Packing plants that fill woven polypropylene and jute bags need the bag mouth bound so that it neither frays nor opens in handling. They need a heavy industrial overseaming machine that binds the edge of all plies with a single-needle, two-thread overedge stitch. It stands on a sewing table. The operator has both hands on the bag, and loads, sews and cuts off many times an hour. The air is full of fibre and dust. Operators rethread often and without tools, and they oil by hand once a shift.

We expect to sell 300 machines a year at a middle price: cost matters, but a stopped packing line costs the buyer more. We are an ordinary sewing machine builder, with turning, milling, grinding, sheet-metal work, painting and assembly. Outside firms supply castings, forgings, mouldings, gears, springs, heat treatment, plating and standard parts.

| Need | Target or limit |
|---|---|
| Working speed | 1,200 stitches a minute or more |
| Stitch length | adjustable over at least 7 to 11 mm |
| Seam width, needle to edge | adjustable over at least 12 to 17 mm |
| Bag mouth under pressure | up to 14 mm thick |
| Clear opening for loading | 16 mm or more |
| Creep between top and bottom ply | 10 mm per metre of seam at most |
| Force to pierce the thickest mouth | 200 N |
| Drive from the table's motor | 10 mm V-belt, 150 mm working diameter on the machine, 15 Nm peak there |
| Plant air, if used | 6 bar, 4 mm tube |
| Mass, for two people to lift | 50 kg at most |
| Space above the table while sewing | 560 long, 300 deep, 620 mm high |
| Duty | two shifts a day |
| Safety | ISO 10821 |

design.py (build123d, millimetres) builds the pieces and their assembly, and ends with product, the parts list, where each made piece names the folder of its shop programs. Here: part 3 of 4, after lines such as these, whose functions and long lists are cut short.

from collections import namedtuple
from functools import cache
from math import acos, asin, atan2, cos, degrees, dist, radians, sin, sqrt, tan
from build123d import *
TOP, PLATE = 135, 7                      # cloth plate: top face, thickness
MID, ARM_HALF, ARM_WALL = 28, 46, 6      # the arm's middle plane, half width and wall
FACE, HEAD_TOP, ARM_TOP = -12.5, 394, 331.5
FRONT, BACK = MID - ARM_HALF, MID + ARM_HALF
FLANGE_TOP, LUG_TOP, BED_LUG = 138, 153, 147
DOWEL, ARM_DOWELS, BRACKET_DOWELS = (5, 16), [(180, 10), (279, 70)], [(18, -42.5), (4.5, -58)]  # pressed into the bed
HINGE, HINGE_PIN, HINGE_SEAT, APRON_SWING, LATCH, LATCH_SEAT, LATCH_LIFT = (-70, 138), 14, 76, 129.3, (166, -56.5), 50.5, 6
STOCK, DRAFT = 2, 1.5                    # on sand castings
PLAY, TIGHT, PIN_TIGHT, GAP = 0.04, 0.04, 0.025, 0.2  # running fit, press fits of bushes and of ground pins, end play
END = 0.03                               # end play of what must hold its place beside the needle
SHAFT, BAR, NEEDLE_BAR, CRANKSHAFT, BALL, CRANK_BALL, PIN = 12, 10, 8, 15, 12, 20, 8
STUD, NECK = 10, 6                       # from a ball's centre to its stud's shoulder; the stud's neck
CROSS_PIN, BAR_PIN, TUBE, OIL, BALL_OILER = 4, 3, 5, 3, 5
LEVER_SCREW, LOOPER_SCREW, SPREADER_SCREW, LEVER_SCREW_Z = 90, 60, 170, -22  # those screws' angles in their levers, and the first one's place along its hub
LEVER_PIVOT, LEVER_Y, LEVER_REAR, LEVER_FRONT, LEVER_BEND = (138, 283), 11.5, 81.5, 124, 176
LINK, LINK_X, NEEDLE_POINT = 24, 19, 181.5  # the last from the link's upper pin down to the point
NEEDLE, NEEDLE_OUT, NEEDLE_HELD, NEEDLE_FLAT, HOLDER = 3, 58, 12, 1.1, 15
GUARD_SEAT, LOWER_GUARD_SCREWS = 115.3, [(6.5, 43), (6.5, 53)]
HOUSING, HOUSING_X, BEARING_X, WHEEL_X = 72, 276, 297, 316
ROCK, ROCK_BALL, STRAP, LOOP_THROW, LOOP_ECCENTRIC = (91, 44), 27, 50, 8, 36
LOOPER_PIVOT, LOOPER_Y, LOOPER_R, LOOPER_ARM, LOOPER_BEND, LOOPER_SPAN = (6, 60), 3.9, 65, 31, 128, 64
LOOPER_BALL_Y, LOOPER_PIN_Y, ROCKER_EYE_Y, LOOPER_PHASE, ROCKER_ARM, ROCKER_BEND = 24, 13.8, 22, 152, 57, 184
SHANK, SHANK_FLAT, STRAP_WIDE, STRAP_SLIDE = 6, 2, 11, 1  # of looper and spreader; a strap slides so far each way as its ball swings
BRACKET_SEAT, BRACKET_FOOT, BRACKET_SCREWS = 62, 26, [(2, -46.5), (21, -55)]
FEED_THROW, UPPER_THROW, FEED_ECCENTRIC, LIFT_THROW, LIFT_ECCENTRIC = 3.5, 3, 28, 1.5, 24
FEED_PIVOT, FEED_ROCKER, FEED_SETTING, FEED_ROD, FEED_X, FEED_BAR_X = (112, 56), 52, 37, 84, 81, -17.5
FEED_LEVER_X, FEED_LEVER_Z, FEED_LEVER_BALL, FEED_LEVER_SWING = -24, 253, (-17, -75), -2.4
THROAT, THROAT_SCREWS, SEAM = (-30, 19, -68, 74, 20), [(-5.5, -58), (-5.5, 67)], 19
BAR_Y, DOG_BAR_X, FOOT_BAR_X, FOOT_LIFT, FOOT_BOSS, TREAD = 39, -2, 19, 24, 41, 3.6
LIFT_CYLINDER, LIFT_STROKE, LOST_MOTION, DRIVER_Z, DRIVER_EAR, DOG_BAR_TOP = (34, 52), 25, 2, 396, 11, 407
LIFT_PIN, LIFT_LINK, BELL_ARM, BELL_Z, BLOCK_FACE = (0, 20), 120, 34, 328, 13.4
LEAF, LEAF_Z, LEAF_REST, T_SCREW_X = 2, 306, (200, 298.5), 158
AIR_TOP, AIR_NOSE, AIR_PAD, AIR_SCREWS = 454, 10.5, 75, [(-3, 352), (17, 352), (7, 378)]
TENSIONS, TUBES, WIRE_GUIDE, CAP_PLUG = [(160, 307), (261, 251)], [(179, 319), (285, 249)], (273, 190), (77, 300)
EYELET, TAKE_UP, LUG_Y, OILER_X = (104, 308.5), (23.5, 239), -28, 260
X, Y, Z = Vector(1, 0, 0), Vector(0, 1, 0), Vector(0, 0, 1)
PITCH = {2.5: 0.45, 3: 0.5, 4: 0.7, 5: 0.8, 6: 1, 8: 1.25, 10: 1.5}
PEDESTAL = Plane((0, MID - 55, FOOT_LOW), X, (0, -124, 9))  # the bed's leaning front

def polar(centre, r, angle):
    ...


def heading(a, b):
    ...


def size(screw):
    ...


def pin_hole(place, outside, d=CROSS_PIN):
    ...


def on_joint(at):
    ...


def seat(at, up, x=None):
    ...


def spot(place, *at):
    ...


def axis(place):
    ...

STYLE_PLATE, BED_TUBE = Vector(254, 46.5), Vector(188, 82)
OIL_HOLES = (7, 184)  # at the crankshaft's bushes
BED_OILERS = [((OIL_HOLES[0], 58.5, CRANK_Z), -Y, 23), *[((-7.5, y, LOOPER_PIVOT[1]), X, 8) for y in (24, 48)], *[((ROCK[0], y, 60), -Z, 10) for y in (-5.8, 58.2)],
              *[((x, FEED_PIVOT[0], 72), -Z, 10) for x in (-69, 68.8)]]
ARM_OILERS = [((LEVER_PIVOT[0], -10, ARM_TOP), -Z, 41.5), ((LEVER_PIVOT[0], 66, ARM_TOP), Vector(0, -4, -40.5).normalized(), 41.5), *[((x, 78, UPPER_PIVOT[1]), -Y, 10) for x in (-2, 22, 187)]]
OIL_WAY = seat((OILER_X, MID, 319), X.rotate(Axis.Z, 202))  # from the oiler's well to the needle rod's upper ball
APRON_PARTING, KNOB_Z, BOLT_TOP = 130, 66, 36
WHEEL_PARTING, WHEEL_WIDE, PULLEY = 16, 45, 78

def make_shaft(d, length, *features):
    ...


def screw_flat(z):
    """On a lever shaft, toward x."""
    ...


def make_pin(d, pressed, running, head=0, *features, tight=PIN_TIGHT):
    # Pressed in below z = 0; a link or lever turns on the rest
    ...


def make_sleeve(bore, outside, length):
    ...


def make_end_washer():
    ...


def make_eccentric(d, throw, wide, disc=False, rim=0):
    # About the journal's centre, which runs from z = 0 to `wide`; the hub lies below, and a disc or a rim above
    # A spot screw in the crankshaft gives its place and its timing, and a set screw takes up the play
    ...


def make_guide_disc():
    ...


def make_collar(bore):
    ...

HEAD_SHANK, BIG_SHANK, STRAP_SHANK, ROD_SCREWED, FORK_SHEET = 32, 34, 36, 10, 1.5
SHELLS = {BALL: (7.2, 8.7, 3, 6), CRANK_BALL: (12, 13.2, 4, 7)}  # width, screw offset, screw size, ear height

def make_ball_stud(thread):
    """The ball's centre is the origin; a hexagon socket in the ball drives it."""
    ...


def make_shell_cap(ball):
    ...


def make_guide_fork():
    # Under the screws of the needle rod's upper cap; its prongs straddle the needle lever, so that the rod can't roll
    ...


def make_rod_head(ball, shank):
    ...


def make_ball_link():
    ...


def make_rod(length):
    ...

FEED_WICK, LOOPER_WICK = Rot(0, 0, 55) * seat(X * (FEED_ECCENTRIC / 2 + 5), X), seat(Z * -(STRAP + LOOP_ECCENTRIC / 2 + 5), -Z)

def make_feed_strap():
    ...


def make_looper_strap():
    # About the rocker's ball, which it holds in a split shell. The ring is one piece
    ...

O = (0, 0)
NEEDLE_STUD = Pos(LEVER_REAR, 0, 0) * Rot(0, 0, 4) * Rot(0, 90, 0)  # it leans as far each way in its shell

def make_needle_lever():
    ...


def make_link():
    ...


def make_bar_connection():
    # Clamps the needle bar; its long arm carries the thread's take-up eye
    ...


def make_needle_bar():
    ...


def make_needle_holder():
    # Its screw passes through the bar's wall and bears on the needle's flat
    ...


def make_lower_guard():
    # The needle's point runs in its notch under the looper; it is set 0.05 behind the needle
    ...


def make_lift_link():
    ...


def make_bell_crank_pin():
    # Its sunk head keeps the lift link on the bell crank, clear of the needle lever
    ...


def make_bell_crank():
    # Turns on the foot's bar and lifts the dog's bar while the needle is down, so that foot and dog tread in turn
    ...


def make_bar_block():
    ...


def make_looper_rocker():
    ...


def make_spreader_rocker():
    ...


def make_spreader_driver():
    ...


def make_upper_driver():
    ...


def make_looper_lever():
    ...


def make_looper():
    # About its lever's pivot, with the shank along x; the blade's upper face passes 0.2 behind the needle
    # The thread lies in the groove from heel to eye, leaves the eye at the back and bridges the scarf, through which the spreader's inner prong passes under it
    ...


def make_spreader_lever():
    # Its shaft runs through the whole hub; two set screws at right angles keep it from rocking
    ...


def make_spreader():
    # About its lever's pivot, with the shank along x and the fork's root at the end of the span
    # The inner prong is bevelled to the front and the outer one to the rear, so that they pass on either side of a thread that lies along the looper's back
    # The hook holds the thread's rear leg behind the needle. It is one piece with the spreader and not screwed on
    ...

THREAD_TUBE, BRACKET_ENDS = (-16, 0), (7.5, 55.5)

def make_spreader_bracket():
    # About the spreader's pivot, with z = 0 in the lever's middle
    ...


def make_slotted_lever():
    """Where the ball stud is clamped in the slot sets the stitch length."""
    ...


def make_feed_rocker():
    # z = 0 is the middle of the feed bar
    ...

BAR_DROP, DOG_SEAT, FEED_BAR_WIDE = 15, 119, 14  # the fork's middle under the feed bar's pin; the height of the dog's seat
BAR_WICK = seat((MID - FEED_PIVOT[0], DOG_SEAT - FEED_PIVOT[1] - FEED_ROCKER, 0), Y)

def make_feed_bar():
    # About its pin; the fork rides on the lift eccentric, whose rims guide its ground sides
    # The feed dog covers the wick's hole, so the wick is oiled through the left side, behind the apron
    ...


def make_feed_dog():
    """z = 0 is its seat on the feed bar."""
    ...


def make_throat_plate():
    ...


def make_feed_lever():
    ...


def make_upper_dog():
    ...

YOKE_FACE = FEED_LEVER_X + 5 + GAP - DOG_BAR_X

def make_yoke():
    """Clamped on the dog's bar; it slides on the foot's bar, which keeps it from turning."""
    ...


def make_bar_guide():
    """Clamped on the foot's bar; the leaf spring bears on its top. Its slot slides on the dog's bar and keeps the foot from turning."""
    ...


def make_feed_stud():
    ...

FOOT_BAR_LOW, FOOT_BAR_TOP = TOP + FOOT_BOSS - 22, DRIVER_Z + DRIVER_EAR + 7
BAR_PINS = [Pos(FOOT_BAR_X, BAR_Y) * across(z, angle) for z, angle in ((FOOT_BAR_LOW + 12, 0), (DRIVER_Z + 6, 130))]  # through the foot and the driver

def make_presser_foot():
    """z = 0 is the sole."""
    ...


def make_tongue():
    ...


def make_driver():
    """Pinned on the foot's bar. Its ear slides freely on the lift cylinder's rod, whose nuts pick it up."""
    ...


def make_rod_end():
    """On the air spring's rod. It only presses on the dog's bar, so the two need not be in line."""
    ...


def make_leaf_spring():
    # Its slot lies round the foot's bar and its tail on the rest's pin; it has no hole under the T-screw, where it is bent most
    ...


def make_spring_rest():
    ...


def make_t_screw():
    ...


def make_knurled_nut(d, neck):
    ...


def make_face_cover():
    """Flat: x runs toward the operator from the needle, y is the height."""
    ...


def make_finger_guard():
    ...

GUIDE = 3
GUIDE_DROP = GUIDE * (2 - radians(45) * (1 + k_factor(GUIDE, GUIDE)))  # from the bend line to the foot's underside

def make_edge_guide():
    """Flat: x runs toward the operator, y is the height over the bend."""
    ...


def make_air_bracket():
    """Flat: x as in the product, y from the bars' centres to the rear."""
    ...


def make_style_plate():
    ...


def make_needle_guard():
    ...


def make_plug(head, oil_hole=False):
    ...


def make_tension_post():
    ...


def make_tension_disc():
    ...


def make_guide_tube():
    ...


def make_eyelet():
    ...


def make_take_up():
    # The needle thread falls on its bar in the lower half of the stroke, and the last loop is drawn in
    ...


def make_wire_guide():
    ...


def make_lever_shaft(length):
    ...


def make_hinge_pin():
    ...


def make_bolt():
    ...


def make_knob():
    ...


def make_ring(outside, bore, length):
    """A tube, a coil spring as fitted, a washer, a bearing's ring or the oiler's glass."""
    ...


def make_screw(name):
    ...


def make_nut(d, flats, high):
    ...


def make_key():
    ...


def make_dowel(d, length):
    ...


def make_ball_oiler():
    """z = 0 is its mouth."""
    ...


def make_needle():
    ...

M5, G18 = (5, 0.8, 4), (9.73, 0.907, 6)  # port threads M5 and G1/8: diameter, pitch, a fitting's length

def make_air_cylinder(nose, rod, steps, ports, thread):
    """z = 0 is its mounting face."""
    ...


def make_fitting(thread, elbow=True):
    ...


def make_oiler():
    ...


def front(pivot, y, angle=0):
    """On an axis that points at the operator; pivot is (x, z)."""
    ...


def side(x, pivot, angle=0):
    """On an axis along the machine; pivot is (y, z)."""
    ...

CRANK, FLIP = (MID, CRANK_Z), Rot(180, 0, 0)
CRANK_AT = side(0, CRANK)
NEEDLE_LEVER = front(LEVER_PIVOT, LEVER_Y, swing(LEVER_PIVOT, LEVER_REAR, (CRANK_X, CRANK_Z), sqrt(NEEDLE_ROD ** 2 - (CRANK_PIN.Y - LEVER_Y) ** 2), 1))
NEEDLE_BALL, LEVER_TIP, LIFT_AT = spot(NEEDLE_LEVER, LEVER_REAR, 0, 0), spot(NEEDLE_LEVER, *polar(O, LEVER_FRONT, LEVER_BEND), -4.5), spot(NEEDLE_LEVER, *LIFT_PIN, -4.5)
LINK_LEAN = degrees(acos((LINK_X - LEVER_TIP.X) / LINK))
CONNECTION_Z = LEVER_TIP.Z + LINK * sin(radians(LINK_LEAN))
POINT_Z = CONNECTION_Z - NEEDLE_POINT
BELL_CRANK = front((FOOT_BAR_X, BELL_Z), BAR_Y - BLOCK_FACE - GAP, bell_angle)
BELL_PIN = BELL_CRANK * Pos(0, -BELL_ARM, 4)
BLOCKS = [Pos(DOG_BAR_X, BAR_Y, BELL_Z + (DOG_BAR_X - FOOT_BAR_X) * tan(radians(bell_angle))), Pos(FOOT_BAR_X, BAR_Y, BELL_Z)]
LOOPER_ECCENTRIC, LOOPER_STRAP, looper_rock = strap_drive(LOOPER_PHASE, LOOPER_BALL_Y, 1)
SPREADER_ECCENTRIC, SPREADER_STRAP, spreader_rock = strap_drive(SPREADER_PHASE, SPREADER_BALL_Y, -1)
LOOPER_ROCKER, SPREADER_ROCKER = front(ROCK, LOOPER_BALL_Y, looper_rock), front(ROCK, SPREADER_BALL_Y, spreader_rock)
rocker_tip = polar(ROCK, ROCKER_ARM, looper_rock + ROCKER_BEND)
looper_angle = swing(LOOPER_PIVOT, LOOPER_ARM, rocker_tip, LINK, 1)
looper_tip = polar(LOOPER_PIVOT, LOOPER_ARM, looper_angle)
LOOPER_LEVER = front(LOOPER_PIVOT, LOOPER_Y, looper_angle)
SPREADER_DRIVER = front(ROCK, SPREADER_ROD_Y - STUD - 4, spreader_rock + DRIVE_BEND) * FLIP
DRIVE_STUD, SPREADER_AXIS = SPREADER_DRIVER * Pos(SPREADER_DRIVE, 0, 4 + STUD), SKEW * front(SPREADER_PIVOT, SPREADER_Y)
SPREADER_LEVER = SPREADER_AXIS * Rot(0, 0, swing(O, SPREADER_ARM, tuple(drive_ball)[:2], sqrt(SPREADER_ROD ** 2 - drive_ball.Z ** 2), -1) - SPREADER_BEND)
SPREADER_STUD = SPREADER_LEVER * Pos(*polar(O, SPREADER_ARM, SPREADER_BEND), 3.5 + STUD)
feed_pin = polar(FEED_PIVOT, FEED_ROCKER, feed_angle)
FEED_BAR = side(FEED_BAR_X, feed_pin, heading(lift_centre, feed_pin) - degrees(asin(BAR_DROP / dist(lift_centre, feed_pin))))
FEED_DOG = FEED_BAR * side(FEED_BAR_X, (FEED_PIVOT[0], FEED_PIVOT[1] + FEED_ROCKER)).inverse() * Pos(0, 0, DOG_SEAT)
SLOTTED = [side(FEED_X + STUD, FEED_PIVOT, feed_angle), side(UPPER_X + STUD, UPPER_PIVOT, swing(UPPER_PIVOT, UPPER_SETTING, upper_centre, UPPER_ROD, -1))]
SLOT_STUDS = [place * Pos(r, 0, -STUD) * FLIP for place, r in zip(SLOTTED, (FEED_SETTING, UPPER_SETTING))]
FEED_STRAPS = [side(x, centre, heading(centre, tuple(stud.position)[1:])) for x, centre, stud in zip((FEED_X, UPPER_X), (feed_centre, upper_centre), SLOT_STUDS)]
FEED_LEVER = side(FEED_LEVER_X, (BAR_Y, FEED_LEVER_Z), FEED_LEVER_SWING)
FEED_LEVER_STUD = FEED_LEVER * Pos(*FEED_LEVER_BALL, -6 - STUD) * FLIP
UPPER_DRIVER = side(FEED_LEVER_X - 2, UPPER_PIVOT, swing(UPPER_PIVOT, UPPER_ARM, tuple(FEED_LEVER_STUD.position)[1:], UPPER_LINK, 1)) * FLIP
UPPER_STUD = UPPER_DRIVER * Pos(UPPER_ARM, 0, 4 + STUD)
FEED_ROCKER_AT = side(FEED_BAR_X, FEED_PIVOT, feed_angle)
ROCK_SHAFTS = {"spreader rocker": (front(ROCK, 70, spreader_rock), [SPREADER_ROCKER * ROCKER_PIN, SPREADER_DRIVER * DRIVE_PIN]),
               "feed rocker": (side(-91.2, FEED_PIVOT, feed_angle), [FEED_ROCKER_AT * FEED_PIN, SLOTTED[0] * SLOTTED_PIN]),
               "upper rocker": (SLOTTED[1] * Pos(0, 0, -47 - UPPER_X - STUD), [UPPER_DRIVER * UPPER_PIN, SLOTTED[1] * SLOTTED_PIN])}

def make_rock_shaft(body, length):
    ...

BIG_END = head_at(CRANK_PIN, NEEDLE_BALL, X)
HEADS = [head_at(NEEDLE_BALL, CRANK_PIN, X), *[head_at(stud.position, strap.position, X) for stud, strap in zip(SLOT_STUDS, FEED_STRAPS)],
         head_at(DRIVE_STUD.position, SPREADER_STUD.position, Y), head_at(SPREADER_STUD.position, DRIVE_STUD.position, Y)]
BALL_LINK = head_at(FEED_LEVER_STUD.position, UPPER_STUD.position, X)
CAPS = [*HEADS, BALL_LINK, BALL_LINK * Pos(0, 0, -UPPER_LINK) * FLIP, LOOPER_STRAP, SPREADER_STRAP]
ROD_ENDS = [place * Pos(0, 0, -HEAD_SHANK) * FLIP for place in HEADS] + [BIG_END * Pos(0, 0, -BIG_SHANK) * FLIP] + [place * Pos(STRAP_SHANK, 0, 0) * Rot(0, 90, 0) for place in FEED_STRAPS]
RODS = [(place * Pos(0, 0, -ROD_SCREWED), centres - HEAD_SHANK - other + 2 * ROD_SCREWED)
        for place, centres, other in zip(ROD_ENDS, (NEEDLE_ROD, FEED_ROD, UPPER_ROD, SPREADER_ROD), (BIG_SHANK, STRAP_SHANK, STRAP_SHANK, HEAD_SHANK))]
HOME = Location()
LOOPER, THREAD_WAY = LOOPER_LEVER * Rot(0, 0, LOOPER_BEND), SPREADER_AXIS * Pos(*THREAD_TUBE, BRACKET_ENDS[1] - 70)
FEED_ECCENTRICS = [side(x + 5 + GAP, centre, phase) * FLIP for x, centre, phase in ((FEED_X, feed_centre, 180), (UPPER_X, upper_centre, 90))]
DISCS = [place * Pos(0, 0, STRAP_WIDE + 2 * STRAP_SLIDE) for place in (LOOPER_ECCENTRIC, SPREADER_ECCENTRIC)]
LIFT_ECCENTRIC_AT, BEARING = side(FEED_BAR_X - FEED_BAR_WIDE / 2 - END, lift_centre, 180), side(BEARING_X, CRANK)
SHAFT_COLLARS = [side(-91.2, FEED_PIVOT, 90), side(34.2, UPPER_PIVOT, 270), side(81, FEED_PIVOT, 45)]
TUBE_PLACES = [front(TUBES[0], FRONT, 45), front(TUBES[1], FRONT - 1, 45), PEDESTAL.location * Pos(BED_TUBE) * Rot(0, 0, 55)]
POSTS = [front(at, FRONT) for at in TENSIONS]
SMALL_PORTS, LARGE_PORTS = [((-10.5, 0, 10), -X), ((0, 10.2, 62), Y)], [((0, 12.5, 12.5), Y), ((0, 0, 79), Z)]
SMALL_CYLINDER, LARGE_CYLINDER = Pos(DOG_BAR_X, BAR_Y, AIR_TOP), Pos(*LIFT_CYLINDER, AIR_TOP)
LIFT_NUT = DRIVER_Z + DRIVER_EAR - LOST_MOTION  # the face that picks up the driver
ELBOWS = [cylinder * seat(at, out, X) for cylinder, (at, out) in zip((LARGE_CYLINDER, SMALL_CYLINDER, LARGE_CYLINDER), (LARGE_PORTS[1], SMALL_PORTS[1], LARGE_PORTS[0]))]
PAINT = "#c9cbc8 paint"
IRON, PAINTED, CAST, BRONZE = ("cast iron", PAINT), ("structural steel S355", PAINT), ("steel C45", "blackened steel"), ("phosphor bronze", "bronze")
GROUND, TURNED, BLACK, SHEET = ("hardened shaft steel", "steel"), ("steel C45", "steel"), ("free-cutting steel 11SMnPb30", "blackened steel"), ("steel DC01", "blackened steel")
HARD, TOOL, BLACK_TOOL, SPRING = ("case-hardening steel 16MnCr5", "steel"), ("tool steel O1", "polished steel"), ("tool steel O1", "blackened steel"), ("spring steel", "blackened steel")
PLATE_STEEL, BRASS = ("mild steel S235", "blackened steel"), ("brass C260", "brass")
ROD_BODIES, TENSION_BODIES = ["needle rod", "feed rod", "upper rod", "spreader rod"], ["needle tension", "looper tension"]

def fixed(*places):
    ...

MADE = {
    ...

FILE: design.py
    "Wheel spacer": (lambda: make_sleeve(15.1, 21, 8), BLACK, [("crank", BEARING * Pos(0, 0, 11))]),
    "End washer": (make_end_washer, PLATE_STEEL, [("crank", side(WHEEL_X + WHEEL_WIDE, CRANK))]),
    "Looper eccentric": (lambda: make_eccentric(LOOP_ECCENTRIC, LOOP_THROW, STRAP_WIDE + 2 * STRAP_SLIDE, True), HARD, [("crank", LOOPER_ECCENTRIC), ("crank", SPREADER_ECCENTRIC)]),
    "Feed eccentric": (lambda: make_eccentric(FEED_ECCENTRIC, FEED_THROW, 10 + 2 * GAP), HARD, [("crank", FEED_ECCENTRICS[0])]),
    "Upper eccentric": (lambda: make_eccentric(FEED_ECCENTRIC, UPPER_THROW, 10 + 2 * GAP), HARD, [("crank", FEED_ECCENTRICS[1])]),
    "Lift eccentric": (lambda: make_eccentric(LIFT_ECCENTRIC, LIFT_THROW, FEED_BAR_WIDE + 2 * END, rim=2), HARD, [("crank", LIFT_ECCENTRIC_AT)]),
    "Guide disc": (make_guide_disc, SHEET, [("crank", place) for place in DISCS]),
    "Looper strap": (make_looper_strap, BRONZE, [("looper strap", LOOPER_STRAP), ("spreader strap", SPREADER_STRAP)]),
    "Feed strap": (make_feed_strap, BRONZE, [*zip(ROD_BODIES[1:], FEED_STRAPS)]),
    "Big end": (lambda: make_rod_head(CRANK_BALL, BIG_SHANK), BRONZE, [("needle rod", BIG_END)]),
    "Big end cap": (lambda: make_shell_cap(CRANK_BALL), BRONZE, [("needle rod", BIG_END)]),
    "Rod head": (lambda: make_rod_head(BALL, HEAD_SHANK), BRONZE, [*zip([*ROD_BODIES, "spreader rod"], HEADS)]),
    "Shell cap": (lambda: make_shell_cap(BALL), BRONZE, [*zip([*ROD_BODIES, "spreader rod", "upper link", "upper link", "looper strap", "spreader strap"], CAPS)]),
    "Guide fork": (make_guide_fork, SHEET, [("needle rod", HEADS[0] * Pos(0, 0, SHELLS[BALL][3]))]),
    "Ball link": (make_ball_link, BRONZE, [("upper link", BALL_LINK)]),
    **{body.capitalize(): (lambda length=length: make_rod(length), BLACK, [(body, place)]) for body, (place, length) in zip(ROD_BODIES, RODS)},

    "Ball stud": (lambda: make_ball_stud(8), HARD, [
        ("needle lever", NEEDLE_LEVER * NEEDLE_STUD), ("looper rocker", LOOPER_ROCKER * Pos(ROCK_BALL, 0, 0) * Rot(0, 90, 0)),
        ("spreader rocker", SPREADER_ROCKER * Pos(-ROCK_BALL, 0, 0) * Rot(0, -90, 0)), ("spreader rocker", DRIVE_STUD), ("spreader", SPREADER_STUD), ("feed lever", FEED_LEVER_STUD), ("upper rocker", UPPER_STUD)]),
    "Long ball stud": (lambda: make_ball_stud(16), HARD, [*zip(("feed rocker", "upper rocker"), SLOT_STUDS)]),
    "Needle lever": (make_needle_lever, CAST, [("needle lever", NEEDLE_LEVER)]),
    "Needle lever shaft": (lambda: make_shaft(SHAFT, 96, screw_flat(BACK - LEVER_Y + LEVER_SCREW_Z)), GROUND, [("needle lever", NEEDLE_LEVER * Pos(0, 0, LEVER_Y - BACK) * Rot(0, 0, LEVER_SCREW))]),
    "Link": (make_link, BRONZE, [("needle link", front((LEVER_TIP.X, LEVER_TIP.Z), 6.8, LINK_LEAN)), ("looper link", front(rocker_tip, ROCKER_EYE_Y - 0.3, heading(rocker_tip, looper_tip)))]),
    "Link pin": (lambda: make_pin(PIN, 8, 7.8), HARD, [
        ("needle lever", NEEDLE_LEVER * Pos(*polar(O, LEVER_FRONT, LEVER_BEND), 4.5)), ("needle lever", seat(LIFT_AT, Y)), ("needle bar", seat((LINK_X, -1, CONNECTION_Z), Y)),
        ("looper rocker", front(rocker_tip, ROCKER_EYE_Y)), ("dog bar", BLOCKS[0] * front(O, -BLOCK_FACE))]),
    "Looper pin": (lambda: make_pin(PIN, 4.5, 7.8), HARD, [("looper", front(looper_tip, LOOPER_PIN_Y) * FLIP)]),
    "Bar connection": (make_bar_connection, CAST, [("needle bar", Pos(0, 0, CONNECTION_Z))]),
    "Needle bar": (make_needle_bar, GROUND, [("needle bar", Pos(0, 0, POINT_Z + NEEDLE_OUT))]),

    "Needle holder": (make_needle_holder, ("steel C45", "blackened steel"), [("needle bar", Pos(0, 0, POINT_Z + NEEDLE_OUT))]),
    "Lower needle guard": (make_lower_guard, TOOL, fixed(Pos(0, 0, GUARD_SEAT))),
    "Lift link": (make_lift_link, PLATE_STEEL, [("lift link", front((LIFT_AT.X, LIFT_AT.Z), BELL_PIN.position.Y - GAP, heading((LIFT_AT.X, LIFT_AT.Z), (BELL_PIN.position.X, BELL_PIN.position.Z))))]),
    "Bell crank": (make_bell_crank, PLATE_STEEL, [("bell crank", BELL_CRANK)]),
    "Bell crank pin": (make_bell_crank_pin, HARD, [("bell crank", BELL_PIN)]),
    "Bell crank stud": (lambda: make_pin(PIN, 8, 4 + 2 * GAP, 12), HARD, [("foot", BLOCKS[1] * front(O, -BLOCK_FACE))]),
    "Bar block": (make_bar_block, CAST, [*zip(("dog bar", "foot"), BLOCKS)]),
    "Rock shaft": (lambda: make_rock_shaft("spreader rocker", 107), GROUND, [("spreader rocker", ROCK_SHAFTS["spreader rocker"][0])]),
    "Looper rocker": (make_looper_rocker, CAST, [("looper rocker", LOOPER_ROCKER)]),
    "Spreader rocker": (make_spreader_rocker, CAST, [("spreader rocker", SPREADER_ROCKER)]),
    "Spreader drive lever": (make_spreader_driver, CAST, [("spreader rocker", SPREADER_DRIVER)]),
    "Looper lever": (make_looper_lever, CAST, [("looper", LOOPER_LEVER)]),
    "Looper": (make_looper, TOOL, [("looper", LOOPER)]),
    "Spreader lever": (make_spreader_lever, CAST, [("spreader", SPREADER_LEVER)]),
    "Spreader": (make_spreader, TOOL, [("spreader", SPREADER_LEVER)]),
    "Spreader bracket": (make_spreader_bracket, CAST, fixed(SPREADER_AXIS)),
    "Thread tube": (lambda: make_ring(TUBE, TUBE - 2, 70), BRASS, fixed(THREAD_WAY)),
    "Oil tube": (lambda: make_ring(TUBE, TUBE - 2, 38), BRASS, fixed(OIL_WAY * Pos(0, 0, 4.5))),
    "Lever shaft": (lambda: make_lever_shaft(55), HARD, [("looper", front(LOOPER_PIVOT, 60 + END, looper_angle + LOOPER_SCREW))]),
    "Slotted lever": (make_slotted_lever, CAST, [*zip(("feed rocker", "upper rocker"), SLOTTED)]),
    "Feed shaft": (lambda: make_rock_shaft("feed rocker", 206), GROUND, [("feed rocker", ROCK_SHAFTS["feed rocker"][0])]),
    "Shaft collar": (lambda: make_collar(SHAFT), BLACK, [*zip(("feed rocker", "upper rocker", "feed rocker"), SHAFT_COLLARS)]),
    "Feed rocker": (make_feed_rocker, CAST, [("feed rocker", FEED_ROCKER_AT)]),
    "Feed pin": (lambda: make_shaft(BAR, 36), GROUND, [("feed rocker", side(FEED_BAR_X - 18, feed_pin))]),
    "Feed bar": (make_feed_bar, BRONZE, [("feed bar", FEED_BAR)]),
    "Feed dog": (make_feed_dog, BLACK_TOOL, [("feed bar", FEED_DOG)]),
    "Throat plate": (make_throat_plate, BLACK_TOOL, fixed(Pos(0, 0, TOP - 3))),
    "Upper shaft": (lambda: make_rock_shaft("upper rocker", 246), ("hardened shaft steel", "blackened steel"), [("upper rocker", ROCK_SHAFTS["upper rocker"][0])]),
    "Upper drive lever": (make_upper_driver, CAST, [("upper rocker", UPPER_DRIVER)]),
    "Feed lever": (make_feed_lever, ("steel C45", "dark steel"), [("feed lever", FEED_LEVER)]),
    "Upper dog": (make_upper_dog, BLACK_TOOL, [("feed lever", FEED_LEVER)]),
    "Yoke": (make_yoke, CAST, [("dog bar", Pos(DOG_BAR_X, BAR_Y, FEED_LEVER_Z))]),
    "Feed stud": (make_feed_stud, HARD, [("dog bar", seat((DOG_BAR_X + YOKE_FACE, BAR_Y, FEED_LEVER_Z), -X))]),
    "Dog bar": (lambda: make_shaft(BAR, DOG_BAR_TOP - 192), GROUND, [("dog bar", Pos(DOG_BAR_X, BAR_Y, 192))]),
    "Foot bar": (lambda: make_shaft(BAR, FOOT_BAR_TOP - FOOT_BAR_LOW, *[pin_hole(Pos(-FOOT_BAR_X, -BAR_Y, -FOOT_BAR_LOW) * pin, BAR / 2, BAR_PIN) for pin in BAR_PINS]),
                 GROUND, [("foot", Pos(FOOT_BAR_X, BAR_Y, FOOT_BAR_LOW))]),
    "Bar collar": (lambda: make_collar(BAR), TURNED, [("dog bar", Pos(DOG_BAR_X, BAR_Y, DOG_BAR_TOP - 10.2) * Rot(0, 0, 250))]),
    "Presser foot": (make_presser_foot, CAST, [("foot", Pos(0, 0, TOP))]),
    "Tongue": (make_tongue, ("stainless steel 304", "polished steel"), [("foot", Pos(0, 0, TOP + 5))]),
    "Driver": (make_driver, CAST, [("foot", Pos(FOOT_BAR_X, BAR_Y, DRIVER_Z))]),
    "Rod end": (make_rod_end, BLACK, [("air spring", Pos(DOG_BAR_X, BAR_Y, DOG_BAR_TOP))]),
    "Spring rest": (make_spring_rest, TURNED, fixed(front(LEAF_REST, 58))),
    "Leaf spring": (make_leaf_spring, SPRING, fixed(Pos(0, BAR_Y, LEAF_Z))),
    "T-screw": (make_t_screw, BLACK, fixed(Pos(T_SCREW_X, BAR_Y, LEAF_Z + LEAF) * Rot(0, 0, 90))),
    "Lock nut": (lambda: make_knurled_nut(17, 13), BLACK, fixed(Pos(T_SCREW_X, BAR_Y, ARM_TOP + 11.5))),
    "Air bracket": (make_air_bracket, PLATE_STEEL, fixed(Pos(0, BAR_Y, AIR_TOP - 5))),
    "Face cover": (make_face_cover, PAINTED, fixed(seat((FACE, 0, 0), -X, -Y))),
    "Finger guard": (make_finger_guard, SHEET, fixed(seat((FACE - 1.5, 0, 0), -X, -Y))),
    "Edge guide": (make_edge_guide, ("structural steel S355", "dark steel"), fixed(seat((SEAM + GUIDE, 0, TOP + GUIDE_DROP), -X, -Y))),
    "Style plate": (make_style_plate, ("aluminium 5052-H32", "black paint"), fixed(PEDESTAL.location * Pos(STYLE_PLATE))),
    "Needle guard": (make_needle_guard, BLACK, fixed(Pos(0, 0, HEAD_TOP))),
    "Shaft plug": (lambda: make_plug(0), BLACK, fixed(front(LEVER_PIVOT, LUG_Y))),
    "Oil plug": (lambda: make_plug(0, True), (BLACK[0], "steel"), fixed(Pos(OIL_HOLES[1], MID, FLANGE_TOP + STOCK))),
    "Cap plug": (lambda: make_plug(26), (BLACK[0], PAINT), fixed(front(CAP_PLUG, FRONT))),
    "Tension post": (make_tension_post, BLACK, fixed(*POSTS)),
    "Tension disc": (make_tension_disc, ("steel DC01", "chrome"), fixed(*[post * Pos(0, 0, 9) * way for post in POSTS for way in (FLIP, HOME)])),
    "Tension sleeve": (lambda: make_sleeve(6.2, 11, 6), (BLACK[0], "chrome"), fixed(*[post * Pos(0, 0, 10) for post in POSTS])),
    "Tension spring": (lambda: make_ring(9, 6.8, 24), SPRING, fixed(*[post * Pos(0, 0, 16) for post in POSTS])),
    "Tension nut": (lambda: make_knurled_nut(12, 10), BLACK, [(body, post * Pos(0, 0, 40)) for body, post in zip(TENSION_BODIES, POSTS)]),
    "Guide tube": (make_guide_tube, CAST, fixed(*TUBE_PLACES)),
    "Eyelet": (make_eyelet, BLACK, fixed(Pos(EYELET[0], LUG_Y, 336))),
    "Take-up": (make_take_up, PLATE_STEEL, fixed(Pos(TAKE_UP[0], LUG_Y, 224) * Rot(0, 0, -45))),
    "Wire guide": (make_wire_guide, PLATE_STEEL, fixed(seat((WIRE_GUIDE[0] - 4, FRONT - 1, WIRE_GUIDE[1] - 3.2), X, Z))),
    "Hinge pin": (make_hinge_pin, TURNED, fixed(Pos(*HINGE, HINGE_SEAT))),
    "Locking bolt": (make_bolt, TURNED, [("bolt", Pos(*LATCH, KNOB_Z))]),
    "Knob": (make_knob, BLACK, [("bolt", seat((LATCH[0] + (PIN - PLAY) / 2, LATCH[1], KNOB_Z), X))]),
    "Bolt spring": (lambda: make_ring(7.5, 6.3, 21.7), SPRING, [("apron", Pos(*LATCH, KNOB_Z + BOLT_TOP))]),
    "Bar guide": (make_bar_guide, CAST, [("foot", Pos(FOOT_BAR_X, BAR_Y, LEAF_Z))]),
    "Spreader shaft": (lambda: make_lever_shaft(59), HARD, [("spreader", SPREADER_LEVER * Pos(0, 0, BRACKET_ENDS[1] + END) * Rot(0, 0, SPREADER_SCREW) * FLIP)]),
}


def unit(name, finish, material, *threads):
    return {"bought": name, "finish": finish, "material": material, "threads": [{"male": male, "d": d, "pitch": pitch, "from": list(a), "to": list(b)} for male, d, pitch, a, b in threads]}


def ports(nose, these, thread):
    return [(True, nose, 1.5, (0, 0, 0), (0, 0, -AIR_NOSE)), *[(False, *thread[:2], at, Vector(at) - out * (thread[2] + 0.5)) for at, out in these]]


def stem(thread):
    return True, *thread[:2], (0, 0, 0), (0, 0, -thread[2])


SMALL_AIR = "short round air cylinder, 10 bar, bore 16, stroke 30, nose M16x1.5, rod M6, ports M5"
LARGE_AIR = "short round air cylinder, 10 bar, bore 25, stroke 25, nose M22x1.5, rod M10x1.25, ports G1/8"
OILER = "drip oiler with sight glass, M10x1"
BOUGHT = {
    "Bearing inner ring": (lambda: make_ring(21.4, 15, 11), {"bought": "BEARING 6202"}, [("crank", BEARING)]),
    "Bearing outer ring": (lambda: make_ring(35, 22, 11), {"bought": "BEARING 6202"}, fixed(BEARING)),
    "Key": (make_key, unit("parallel key DIN 6885 A 5x5x25", "steel", "steel"), [("crank", CRANK_AT)]),
    "Needle": (make_needle, unit("bag-seaming needle, size 300/120", "chrome", "steel"), [("needle bar", Pos(0, 0, POINT_Z))]),
    "Rod nut": (lambda: make_nut(8, 13, 4), {"bought": "ISO4035 M8"}, [*zip([*ROD_BODIES, "spreader rod", *ROD_BODIES[:3]], ROD_ENDS)]),

    "Stud washer": (lambda: make_ring(12, 6.4, 1.6), {"bought": "ISO7089 M6"}, [(body, stud * FLIP * Pos(0, 0, STUD + 7)) for body, stud in zip(("feed rocker", "upper rocker"), SLOT_STUDS)]),
    "Stud nut": (lambda: make_nut(6, 10, 5.2), {"bought": "ISO4032 M6"}, [(body, stud * FLIP * Pos(0, 0, STUD + 8.6)) for body, stud in zip(("feed rocker", "upper rocker"), SLOT_STUDS)]),
    "Cross pin": (lambda: make_dowel(CROSS_PIN, 22), unit("spring pin ISO 8752 4x22", "blackened steel", "steel"), [(body, pin * Pos(0, 0, -11)) for body, (_, pins) in ROCK_SHAFTS.items() for pin in pins]),
    "Bar pin": (lambda: make_dowel(BAR_PIN, 18), unit("spring pin ISO 8752 3x18", "blackened steel", "steel"),
                [("foot", pin * Pos(0, 0, -9)) for pin in BAR_PINS] + fixed(Pos(LEAF_REST[0], BAR_Y, LEAF_REST[1] - 6))),
    "Dowel": (lambda: make_dowel(DOWEL[0] + 0.01, DOWEL[1]), unit("dowel pin ISO 8734 5 m6 x 16", "steel", "steel"), fixed(*[Pos(at - Z * 8) for at in (*map(on_joint, ARM_DOWELS), *[Vector(*at, BRACKET_SEAT) for at in BRACKET_DOWELS])])),
    "Ball oiler": (make_ball_oiler, unit("press-in ball oiler, 5 mm", "brass", "brass"), fixed(*[seat(at, way) for at, way, _ in BED_OILERS + ARM_OILERS])),
    "Wick": (lambda: make_dowel(OIL, 4), unit("round felt wick 3 mm", "white felt", "felt"),
             [(body, place * Pos(0, 0, -4.8)) for body, place in (("looper strap", LOOPER_STRAP * LOOPER_WICK), ("spreader strap", SPREADER_STRAP * LOOPER_WICK), ("feed rod", FEED_STRAPS[0] * FEED_WICK),
                                                                ("upper rod", FEED_STRAPS[1] * FEED_WICK), ("feed bar", FEED_BAR * BAR_WICK * Pos(0, 0, -9)))]),
    "Tommy bar": (lambda: make_dowel(3, 28), unit("centre-grooved pin ISO 8742 3x28", "blackened steel", "steel"), fixed(front((T_SCREW_X, LEAF_Z + LEAF + 70.5), BAR_Y + 14))),

    "Air spring": (lambda: make_air_cylinder(16, 6, [(11.5, 0), (11.5, 21), (10, 21), (10, 53), (11.2, 53), (11.2, 71), (6, 71), (6, 85)], SMALL_PORTS, M5),
                   unit(SMALL_AIR, "aluminium", "aluminium", *ports(16, SMALL_PORTS, M5)), fixed(SMALL_CYLINDER)),
    "Air spring rod": (lambda: make_dowel(6, 65), unit(SMALL_AIR, "chrome", "steel", (True, 6, 1, (0, 0, 0), (0, 0, 16))), [("air spring", Pos(DOG_BAR_X, BAR_Y, DOG_BAR_TOP + 0.5))]),
    "Air spring nut": (lambda: make_nut(16, 24, 5), unit("cylinder nose nut M16x1.5", "zinc steel", "steel", (False, 16, 1.5, (0, 0, 0), (0, 0, 5))), fixed(SMALL_CYLINDER * Pos(0, 0, -10) * Rot(0, 0, 30))),
    "Piston rod nut": (lambda: make_nut(6, 10, 3), {"bought": "ISO4035 M6"}, [("air spring", Pos(DOG_BAR_X, BAR_Y, DOG_BAR_TOP + 6))]),
    "Lift cylinder": (lambda: make_air_cylinder(22, 10, [(14.5, 0), (14.5, 4), (14, 4), (14, 68), (14.5, 68), (14.5, 70), (12, 70), (12, 79)], LARGE_PORTS, G18),
                      unit(LARGE_AIR, "stainless steel", "aluminium", *ports(22, LARGE_PORTS, G18)), fixed(LARGE_CYLINDER)),
    "Lift rod": (lambda: make_dowel(10, 80), unit(LARGE_AIR, "chrome", "steel", (True, 10, 1.25, (0, 0, 0), (0, 0, 16))), [("lift", Pos(*LIFT_CYLINDER, LIFT_NUT - 10))]),
    "Lift rod nut": (lambda: make_nut(10, 16, 5), {"bought": "ISO4035 M10x1.25", "finish": "blackened steel"}, [("lift", Pos(*LIFT_CYLINDER, LIFT_NUT - z)) for z in (5, 10)]),
    "Lift cylinder nut": (lambda: make_nut(22, 27, 5), unit("cylinder nose nut M22x1.5", "zinc steel", "steel", (False, 22, 1.5, (0, 0, 0), (0, 0, 5))), fixed(LARGE_CYLINDER * Pos(0, 0, -10) * Rot(0, 0, 30))),
    "Large elbow": (lambda: make_fitting(G18), unit("push-in elbow G1/8 for 4 mm tube", "black plastic", "brass", stem(G18)), fixed(*ELBOWS[::2])),
    "Elbow": (lambda: make_fitting(M5), unit("push-in elbow M5 for 4 mm tube", "black plastic", "brass", stem(M5)), fixed(ELBOWS[1])),
    "Exhaust throttle": (lambda: make_fitting(M5, False), unit("exhaust throttle M5", "nickel", "brass", stem(M5)), fixed(SMALL_CYLINDER * seat(*SMALL_PORTS[0]))),
    "Spot screw M5x8": (lambda: make_screw("Spot screw M5x8"), unit("dog-point set screw ISO 4028 M5x8", "blackened steel", "steel", (True, 5, 0.8, (0, 0, 0), (0, 0, -5.5))), []),
    "Oiler": (make_oiler, unit(OILER, "chrome", "brass", (True, 10, 1, (0, 0, 0), (0, 0, -8))), fixed(Pos(OILER_X, MID, ARM_TOP))),
    "Oiler glass": (lambda: make_ring(39, 35, 33), unit(OILER, "clear", "glass"), fixed(Pos(OILER_X, MID, ARM_TOP + 36))),
}
STANDARDS = {"Cap": "ISO4762", "Button": "ISO7380", "Countersunk": "ISO10642", "Set": "ISO4026", "Spot": "ISO4028"}


def copies(name):
    make, _, places = (MADE | BOUGHT)[name]
    piece = make()
    return [place * piece for _, place in places]


def add_screws():
    """Every hole that names a screw gets one; gives each copy's screws, and the way and length that they come in by."""
    screws = {}
    for name, (make, _, places) in MADE.items():
        for k, (body, place) in enumerate(places, 1):
            for screw, at in [f.screw for f in getattr(make(), "features", ()) if getattr(f, "screw", None) and (name, k) != ("Shell cap", 1)]:  # that cap takes the guide fork's
                row = BOUGHT.setdefault(screw, (lambda s=screw: make_screw(s), {"bought": f"{STANDARDS[screw.split()[0]]} {screw.split()[-1]}", "finish": "zinc steel" if size(screw)[0] == 8 else "blackened steel"}, []))[2]
                row.append((body, place * at))
                screws.setdefault(f"{name}-{k}", []).append((f"{screw}-{len(row)}", axis(place * at) * (size(screw)[1] + 2)))
    return screws


if __name__ == "__main__":
    SCREWS = add_screws()
    assembly = Compound(children=[
        *copies("Base plate"),  # Base plate
        *copies("Bed"),  # Bed
        *copies("Arm"),  # Arm
        *copies("Cloth plate"),  # Cloth plate
        *copies("Apron"),  # Apron
        *copies("Arm cover"),  # Arm cover
        *copies("Handwheel"),  # Handwheel
        *copies("Belt guard"),  # Belt guard
        *copies("Belt cover"),  # Belt cover
        *copies("Crankshaft"),  # Crankshaft
        *copies("Crank bush"),  # Crank bush
        *copies("Shaft bush"),  # Shaft bush
        *copies("Bar bush"),  # Bar bush
        *copies("Needle bush"),  # Needle bush
        *copies("Bearing housing"),  # Bearing housing
        *copies("Bearing ring"),  # Bearing ring
        *copies("Wheel spacer"),  # Wheel spacer
        *copies("End washer"),  # End washer
        *copies("Looper eccentric"),  # Looper eccentric
        *copies("Feed eccentric"),  # Feed eccentric
        *copies("Upper eccentric"),  # Upper eccentric
        *copies("Lift eccentric"),  # Lift eccentric
        *copies("Guide disc"),  # Guide disc
        *copies("Looper strap"),  # Looper strap
        *copies("Feed strap"),  # Feed strap
        *copies("Big end"),  # Big end
        *copies("Big end cap"),  # Big end cap
        *copies("Rod head"),  # Rod head
        *copies("Shell cap"),  # Shell cap
        *copies("Guide fork"),  # Guide fork
        *copies("Ball link"),  # Ball link
        *copies("Needle rod"),  # Needle rod
        *copies("Feed rod"),  # Feed rod
        *copies("Upper rod"),  # Upper rod
        *copies("Spreader rod"),  # Spreader rod
        *copies("Ball stud"),  # Ball stud
        *copies("Long ball stud"),  # Long ball stud
        *copies("Needle lever"),  # Needle lever
        *copies("Needle lever shaft"),  # Needle lever shaft
        *copies("Link"),  # Link
        *copies("Link pin"),  # Link pin
        *copies("Looper pin"),  # Looper pin
        *copies("Bar connection"),  # Bar connection
        *copies("Needle bar"),  # Needle bar
        *copies("Needle holder"),  # Needle holder
        *copies("Lower needle guard"),  # Lower needle guard
        *copies("Lift link"),  # Lift link
        *copies("Bell crank"),  # Bell crank
        *copies("Bell crank pin"),  # Bell crank pin
        *copies("Bell crank stud"),  # Bell crank stud
        *copies("Bar block"),  # Bar block
        *copies("Rock shaft"),  # Rock shaft
        *copies("Looper rocker"),  # Looper rocker
        *copies("Spreader rocker"),  # Spreader rocker
        *copies("Spreader drive lever"),  # Spreader drive lever
        *copies("Looper lever"),  # Looper lever
        *copies("Looper"),  # Looper
        *copies("Spreader lever"),  # Spreader lever
        *copies("Spreader"),  # Spreader
        *copies("Spreader bracket"),  # Spreader bracket
        *copies("Thread tube"),  # Thread tube
        *copies("Oil tube"),  # Oil tube
        *copies("Lever shaft"),  # Lever shaft
        *copies("Slotted lever"),  # Slotted lever
        *copies("Feed shaft"),  # Feed shaft
        *copies("Shaft collar"),  # Shaft collar
        *copies("Feed rocker"),  # Feed rocker
        *copies("Feed pin"),  # Feed pin
        *copies("Feed bar"),  # Feed bar
        *copies("Feed dog"),  # Feed dog
        *copies("Throat plate"),  # Throat plate
        *copies("Upper shaft"),  # Upper shaft
        *copies("Upper drive lever"),  # Upper drive lever
        *copies("Feed lever"),  # Feed lever
        *copies("Upper dog"),  # Upper dog
        *copies("Yoke"),  # Yoke
        *copies("Feed stud"),  # Feed stud
        *copies("Dog bar"),  # Dog bar
        *copies("Foot bar"),  # Foot bar
        *copies("Bar collar"),  # Bar collar
        *copies("Presser foot"),  # Presser foot
        *copies("Tongue"),  # Tongue
        *copies("Driver"),  # Driver
        *copies("Rod end"),  # Rod end
        *copies("Spring rest"),  # Spring rest
        *copies("Leaf spring"),  # Leaf spring
        *copies("T-screw"),  # T-screw
        *copies("Lock nut"),  # Lock nut
        *copies("Air bracket"),  # Air bracket
        *copies("Face cover"),  # Face cover
        *copies("Finger guard"),  # Finger guard
        *copies("Edge guide"),  # Edge guide
        *copies("Style plate"),  # Style plate
        *copies("Needle guard"),  # Needle guard
        *copies("Shaft plug"),  # Shaft plug
        *copies("Oil plug"),  # Oil plug
        *copies("Cap plug"),  # Cap plug
        *copies("Tension post"),  # Tension post
        *copies("Tension disc"),  # Tension disc
        *copies("Tension sleeve"),  # Tension sleeve
        *copies("Tension spring"),  # Tension spring
        *copies("Tension nut"),  # Tension nut
        *copies("Guide tube"),  # Guide tube
        *copies("Eyelet"),  # Eyelet
        *copies("Take-up"),  # Take-up
        *copies("Wire guide"),  # Wire guide
        *copies("Hinge pin"),  # Hinge pin
        *copies("Locking bolt"),  # Locking bolt
        *copies("Knob"),  # Knob
        *copies("Bolt spring"),  # Bolt spring
        *copies("Bar guide"),  # Bar guide
        *copies("Spreader shaft"),  # Spreader shaft
        *copies("Bearing inner ring"),  # Bearing inner ring
        *copies("Bearing outer ring"),  # Bearing outer ring
        *copies("Key"),  # Key
        *copies("Needle"),  # Needle
        *copies("Rod nut"),  # Rod nut
        *copies("Stud washer"),  # Stud washer
        *copies("Stud nut"),  # Stud nut
        *copies("Cross pin"),  # Cross pin
        *copies("Bar pin"),  # Bar pin
        *copies("Dowel"),  # Dowel
        *copies("Ball oiler"),  # Ball oiler
        *copies("Wick"),  # Wick
        *copies("Tommy bar"),  # Tommy bar
        *copies("Air spring"),  # Air spring
        *copies("Air spring rod"),  # Air spring rod
        *copies("Air spring nut"),  # Air spring nut
        *copies("Piston rod nut"),  # Piston rod nut
        *copies("Lift cylinder"),  # Lift cylinder
        *copies("Lift rod"),  # Lift rod
        *copies("Lift rod nut"),  # Lift rod nut
        *copies("Lift cylinder nut"),  # Lift cylinder nut
        *copies("Large elbow"),  # Large elbow
        *copies("Elbow"),  # Elbow
        *copies("Exhaust throttle"),  # Exhaust throttle
        *copies("Oiler"),  # Oiler
        *copies("Oiler glass"),  # Oiler glass
        *copies("Set screw M8x6"),  # Set screw M8x6
        *copies("Countersunk screw M8x35"),  # Countersunk screw M8x35
        *copies("Set screw M8x12"),  # Set screw M8x12
        *copies("Set screw M5x5"),  # Set screw M5x5
        *copies("Cap screw M8x25"),  # Cap screw M8x25
        *copies("Set screw M6x6"),  # Set screw M6x6
        *copies("Set screw M4x5"),  # Set screw M4x5
        *copies("Countersunk screw M5x14"),  # Countersunk screw M5x14
        *copies("Button screw M4x8"),  # Button screw M4x8
        *copies("Countersunk screw M6x20"),  # Countersunk screw M6x20
        *copies("Countersunk screw M3x8"),  # Countersunk screw M3x8
        *copies("Cap screw M4x12"),  # Cap screw M4x12
        *copies("Cap screw M3x12"),  # Cap screw M3x12
        *copies("Spot screw M5x8"),  # Spot screw M5x8
        *copies("Cap screw M3x14"),  # Cap screw M3x14
        *copies("Set screw M4x6"),  # Set screw M4x6
        *copies("Button screw M4x10"),  # Button screw M4x10
        *copies("Cap screw M6x18"),  # Cap screw M6x18
        *copies("Countersunk screw M4x16"),  # Countersunk screw M4x16
        *copies("Countersunk screw M4x8"),  # Countersunk screw M4x8
        *copies("Button screw M3x6"),  # Button screw M3x6
        *copies("Cap screw M5x12"),  # Cap screw M5x12
        *copies("Button screw M5x10"),  # Button screw M5x10
        *copies("Button screw M2.5x5"),  # Button screw M2.5x5
        *copies("Button screw M4x20"),  # Button screw M4x20
    ])

    COPIES = {f"{name}-{k}": copy for name, row in (MADE | BOUGHT).items() for k, copy in enumerate(row[2], 1)}

    def up(copy, length=1):
        return axis(COPIES[copy][1]) * length

    def put(names, *path):
        return [{"put": names.split(", "), **({"path": [list(move) for move in path]} if path else {})}]

    def fasten(hosts, *then):
        return [{"put": [screw], "path": [list(move) for move in (way, *then)]} for host in hosts.split(", ") for screw, way in SCREWS[host]]

    def slide_in(names, length, *then):
        """Each along its own axis."""
        return [step for name in names.split(", ") for step in put(name, up(name, length), *then)]

    def unit_of(name, steps, *path):
        return [{"group": name, "steps": steps}] + put("@" + name, *path)

    def rod(name, *ends):
        """A rod with a lock nut and a head or strap on each end."""
        return put(name) + [step for nut, end in ends for step in slide_in(f"Rod nut-{nut}", -16) + put(end, up(f"Rod nut-{nut}", -12))]

    def capped(k, *then):
        return slide_in(f"Shell cap-{k}", 7, *then) + fasten(f"Shell cap-{k}", *then)

    def strap(k):
        return unit_of(f"strap {k}", put(f"Looper eccentric-{k}") + put(f"Looper strap-{k}", X * 14) + slide_in(f"Wick-{k}", 8) + slide_in(f"Guide disc-{k}", 5) + fasten(f"Guide disc-{k}"), up(f"Looper strap-{k}", -1.5), Z * 130)

    def slotted(k, *then):
        return unit_of(f"slotted lever {k}", put(f"Slotted lever-{k}") + slide_in(f"Long ball stud-{k}", 18) + slide_in(f"Stud washer-{k}, Stud nut-{k}", 10), up(f"Rod head-{k + 1}", 8), *then)

    order = [
        *put("Bed-1"), *slide_in("Crank bush-1", -30), *slide_in("Crank bush-2", -30, Z * 60), *slide_in("Shaft bush-1", 26), *slide_in("Shaft bush-2", -26),
        *slide_in("Shaft bush-3", -23, Z * 60), *slide_in("Shaft bush-4", -80), *slide_in("Shaft bush-9", -26), *slide_in("Shaft bush-10", 26),
        *[step for k in range(1, 8) for step in slide_in(f"Ball oiler-{k}", -7)], *slide_in("Dowel-1, Dowel-2, Dowel-3, Dowel-4", 10),
        *unit_of("looper rocker", put("Looper rocker-1") + slide_in("Ball stud-2, Link pin-4, Link-2", 10), Z * 130),
        *unit_of("spreader rocker", put("Spreader rocker-1") + slide_in("Ball stud-3", 10), Z * 130),
        *unit_of("spreader drive", put("Spreader drive lever-1") + slide_in("Ball stud-4", 10), Z * 130),
        *put("Rock shaft-1", Y * 170), *slide_in("Cross pin-1, Cross pin-2", 24), *fasten("Spreader rocker-1, Spreader drive lever-1"), *strap(1), *capped(8), *strap(2), *capped(9),
        *unit_of("feed rod", rod("Feed rod-1", (7, "Feed strap-1"), (2, "Rod head-2")) + slide_in("Wick-3", 8) + put("Feed eccentric-1", X * 12), Z * 90),
        *unit_of("upper rod", rod("Upper rod-1", (8, "Feed strap-2"), (3, "Rod head-3")) + slide_in("Wick-4", 8) + put("Upper eccentric-1", X * 12), Z * 90),
        *put("Crankshaft-1", X * 360), *put("Lift eccentric-1", X * -32), *fasten("Looper eccentric-1, Looper eccentric-2, Feed eccentric-1, Upper eccentric-1, Lift eccentric-1"),
        *put("Bearing housing-1", X * 90), *put("Bearing inner ring-1, Bearing outer ring-1", X * 70), *put("Bearing ring-1", X * 60), *fasten("Bearing ring-1"),
        *put("Wheel spacer-1", X * 60), *put("Key-1", Y * 10), *put("Handwheel-1", X * 50), *put("End washer-1", X * 15), *fasten("End washer-1"),
        *unit_of("needle rod", rod("Needle rod-1", (6, "Big end-1"), (1, "Rod head-1")), up("Big end-1", -14), Z * 80),
        *slide_in("Big end cap-1", 6, Z * -80), *fasten("Big end cap-1", Z * -70),
        *unit_of("base", put("Base plate-1") + fasten("Base plate-1"), Z * -6, X * -340), *fasten("Bed-1")[:-1],
        *unit_of("looper", put("Looper lever-1") + slide_in("Looper pin-1", 10) + put("Looper-1", spot(LOOPER, 16, 0, 0) - LOOPER_LEVER.position) + fasten("Looper lever-1")[1:], Y * -8.5, Z * 100),
        *put("Lever shaft-1", Y * 62), *fasten("Looper lever-1")[:1], *put("Lower needle guard-1", Y * 70), *fasten("Lower needle guard-1"),
        *unit_of("spreader rod", rod("Spreader rod-1", (4, "Rod head-4"), (5, "Rod head-5")), up("Rod head-4", -8), Z * 70), *capped(4, X * 6, Z * 70),
        *unit_of("spreader", put("Spreader lever-1") + slide_in("Ball stud-5", 10) + put("Spreader-1", spot(SPREADER_LEVER, 16, 0, 0) - SPREADER_LEVER.position) + fasten("Spreader lever-1")[2:],
                 up("Rod head-5", 27), Y * -11, X * -110), *capped(5),
        *unit_of("spreader bracket", put("Spreader bracket-1") + slide_in("Shaft bush-5", 26) + slide_in("Shaft bush-6", -26), Z * 9, up("Spreader bracket-1", 80)), *fasten("Spreader bracket-1"),
        *slide_in("Spreader shaft-1", -66), *fasten("Spreader lever-1")[:2], *slide_in("Thread tube-1", 72),
        *slotted(1, Z * 90), *capped(2),
        *unit_of("feed rocker", put("Feed rocker-1") + put("Feed bar-1", Y * -40) + put("Feed pin-1", X * -40) + slide_in("Wick-5", 16) + slide_in("Feed dog-1", 20) + fasten("Feed dog-1"), Y * 30, Z * 90),
        *put("Shaft collar-3", Y * 40), *put("Feed shaft-1", X * -210), *put("Shaft collar-1", X * -12), *slide_in("Cross pin-3, Cross pin-4", 24), *fasten("Feed rocker-1, Shaft collar-1, Shaft collar-3"),
        *put("Cloth plate-1", Z * 180), *fasten("Cloth plate-1"), *put("Throat plate-1", Z * 20), *fasten("Throat plate-1"),
        *unit_of("arm", put("Arm-1") + slide_in("Shaft bush-11", -26) + slide_in("Shaft bush-12", 26) + slide_in("Shaft bush-13, Bar bush-2, Oil plug-1", -26) + slide_in("Bar bush-1", -45)
                 + slide_in("Bar bush-3, Bar bush-4, Needle bush-2", 26) + slide_in("Needle bush-1", -30) + [step for k in range(8, 13) for step in slide_in(f"Ball oiler-{k}", -7)]
                 + slide_in("Oil tube-1", -64) + fasten("Arm-1")[3:4], Z * 200), *fasten("Arm-1")[:3],
        *unit_of("needle lever", put("Needle lever-1") + slide_in("Ball stud-1, Link pin-1, Link pin-2, Link-1", 10) + unit_of("connection", put("Bar connection-1") + slide_in("Link pin-3", 10), Y * -10),
                 up("Rod head-1", 7), X * -250),
        *slide_in("Shaft bush-7", 34), *slide_in("Shaft bush-8", -30), *put("Needle lever shaft-1", Y * 104), *fasten("Needle lever-1", Z * 40),
        *slide_in("Shell cap-1", 7, Z * 6, X * -22, Y * 6, Z * 50), *put("Guide fork-1", up("Guide fork-1", 19), X * -12, Y * 11, Z * 45), *fasten("Guide fork-1", Z * 3, X * -22, Y * 10, Z * 50),
        *unit_of("bell crank", put("Bell crank-1") + slide_in("Lift link-1, Bell crank pin-1", 10) + put("Bar block-2", Y * 10) + slide_in("Bell crank stud-1", 16)
                 + unit_of("dog block", put("Bar block-1") + slide_in("Link pin-5", 10), Y * 10), Y * 8, X * -175),
        *put("Needle bar-1", Z * 200), *fasten("Bar connection-1"), *put("Needle guard-1", Z * 50),
        *put("Spring rest-1", Y * 54), *put("Leaf spring-1", Z * 3, Y * 1, X * -225), *put("Bar pin-3", Z * 45), *put("Yoke-1", X * -50), *put("Bar guide-1", X * -50),
        *put("Presser foot-1", X * -80), *put("Foot bar-1", Z * 245), *put("Dog bar-1", Z * 205), *put("Driver-1", Z * 30), *slide_in("Bar pin-1, Bar pin-2", 22), *put("Bar collar-1", Z * 24),
        *fasten("Yoke-1, Bar collar-1, Bar guide-1, Bar block-1"), *fasten("Bar block-2", Y * 6, X * -40),
        *unit_of("feed lever", put("Feed lever-1") + put("Upper dog-1", X * 15) + fasten("Feed lever-1") + slide_in("Ball stud-6", 10), Z * 8, X * -50), *put("Feed stud-1", X * -30),
        *slide_in("Ball link-1", -8, X * -30), *capped(6),
        *unit_of("upper drive", put("Upper drive lever-1") + slide_in("Ball stud-7", 10), up("Ball link-1", -40)), *capped(7), *slotted(2, Y * -130), *capped(3, Z * 6, Y * -60),
        *put("Shaft collar-2", Y * 40), *put("Upper shaft-1", X * -250), *slide_in("Cross pin-5, Cross pin-6", 24), *fasten("Upper drive lever-1, Shaft collar-2"),
        *put("Needle holder-1", Z * -9, X * 60), *put("Needle-1", Z * -(NEEDLE_HELD + 0.5), X * 60), *fasten("Needle holder-1"), *put("Tongue-1", Z * 8, X * 50), *fasten("Tongue-1", X * 50),
        *put("Arm cover-1", Z * 10), *unit_of("T-screw", put("T-screw-1") + put("Tommy bar-1", Y * 22) + put("Lock nut-1", Z * -50), Z * 42),
        *put("Eyelet-1", Z * 20), *put("Take-up-1", Z * 26), *fasten("Arm-1")[4:], *put("Face cover-1", Z * 170), *fasten("Face cover-1"), *put("Finger guard-1", Y * -50), *fasten("Finger guard-1"),
        *put("Air bracket-1", Y * 70), *fasten("Air bracket-1"), *put("Air spring nut-1", X * -30), *put("Lift cylinder nut-1", X * 35), *put("Rod end-1", X * -20), *put("Piston rod nut-1", X * -20), *put("Lift rod nut-2", X * 25), *put("Lift rod nut-1", X * 25),
        *put("Air spring-1, Air spring rod-1", Z * 50), *put("Lift cylinder-1, Lift rod-1", Z * 62), *slide_in("Large elbow-1, Elbow-1, Large elbow-2, Exhaust throttle-1", 10),
        *slide_in("Shaft plug-1, Cap plug-1, Guide tube-1, Guide tube-2, Guide tube-3, Style plate-1", 10), *put("Wire guide-1", Y * -10), *fasten("Guide tube-1, Guide tube-2, Guide tube-3, Style plate-1, Wire guide-1"),
        *[step for k in (1, 2) for name in (f"post-{k}", f"disc-{2 * k - 1}", f"disc-{2 * k}", f"sleeve-{k}", f"spring-{k}", f"nut-{k}") for step in put("Tension " + name, Y * -55)],
        *unit_of("apron", put("Apron-1") + put("Bolt spring-1", Z * -76) + put("Locking bolt-1", Z * -54) + put("Knob-1", X * 12), Z * 6, (-X - Y) * 150), *put("Hinge pin-1", Z * 85), *fasten("Bed-1")[-1:],
        *put("Edge guide-1", Z * 5, Y * -100), *fasten("Edge guide-1"), *put("Oiler-1, Oiler glass-1", Z * 12), *put("Belt guard-1", X * 80), *put("Belt guard-2", X * 80),

        *put("Belt cover-1", Y * -80), *put("Belt cover-2", Y * 80),
    ]

    def joint(name, kind, on, place, **more):
        return {"name": name, "type": kind, "on": on, "moves": name, "at": list(place.position), "axis": list(axis(place)), **more}

    def loop(a, b, place, **more):
        return {"between": [a, b], "at": list(place.position), **({} if more.get("type") == "ball" else {"axis": list(axis(place))}), **more}

    def threads(piece):
        own = [(True, d, PITCH[d], Z * a, Z * b) for d, a, b in getattr(piece, "threads", ())]
        own += [(False, f.d, f.pitch, f.at, f.at + f.along * f.depth) for f in getattr(piece, "features", ()) if f.kind == "tap"]
        return unit("", "", "", *own)["threads"]

    def cord(d, finish, *points):
        return {"d": d, "finish": finish, "through": [[body, list(at), list(way)] for body, at, way in points]}
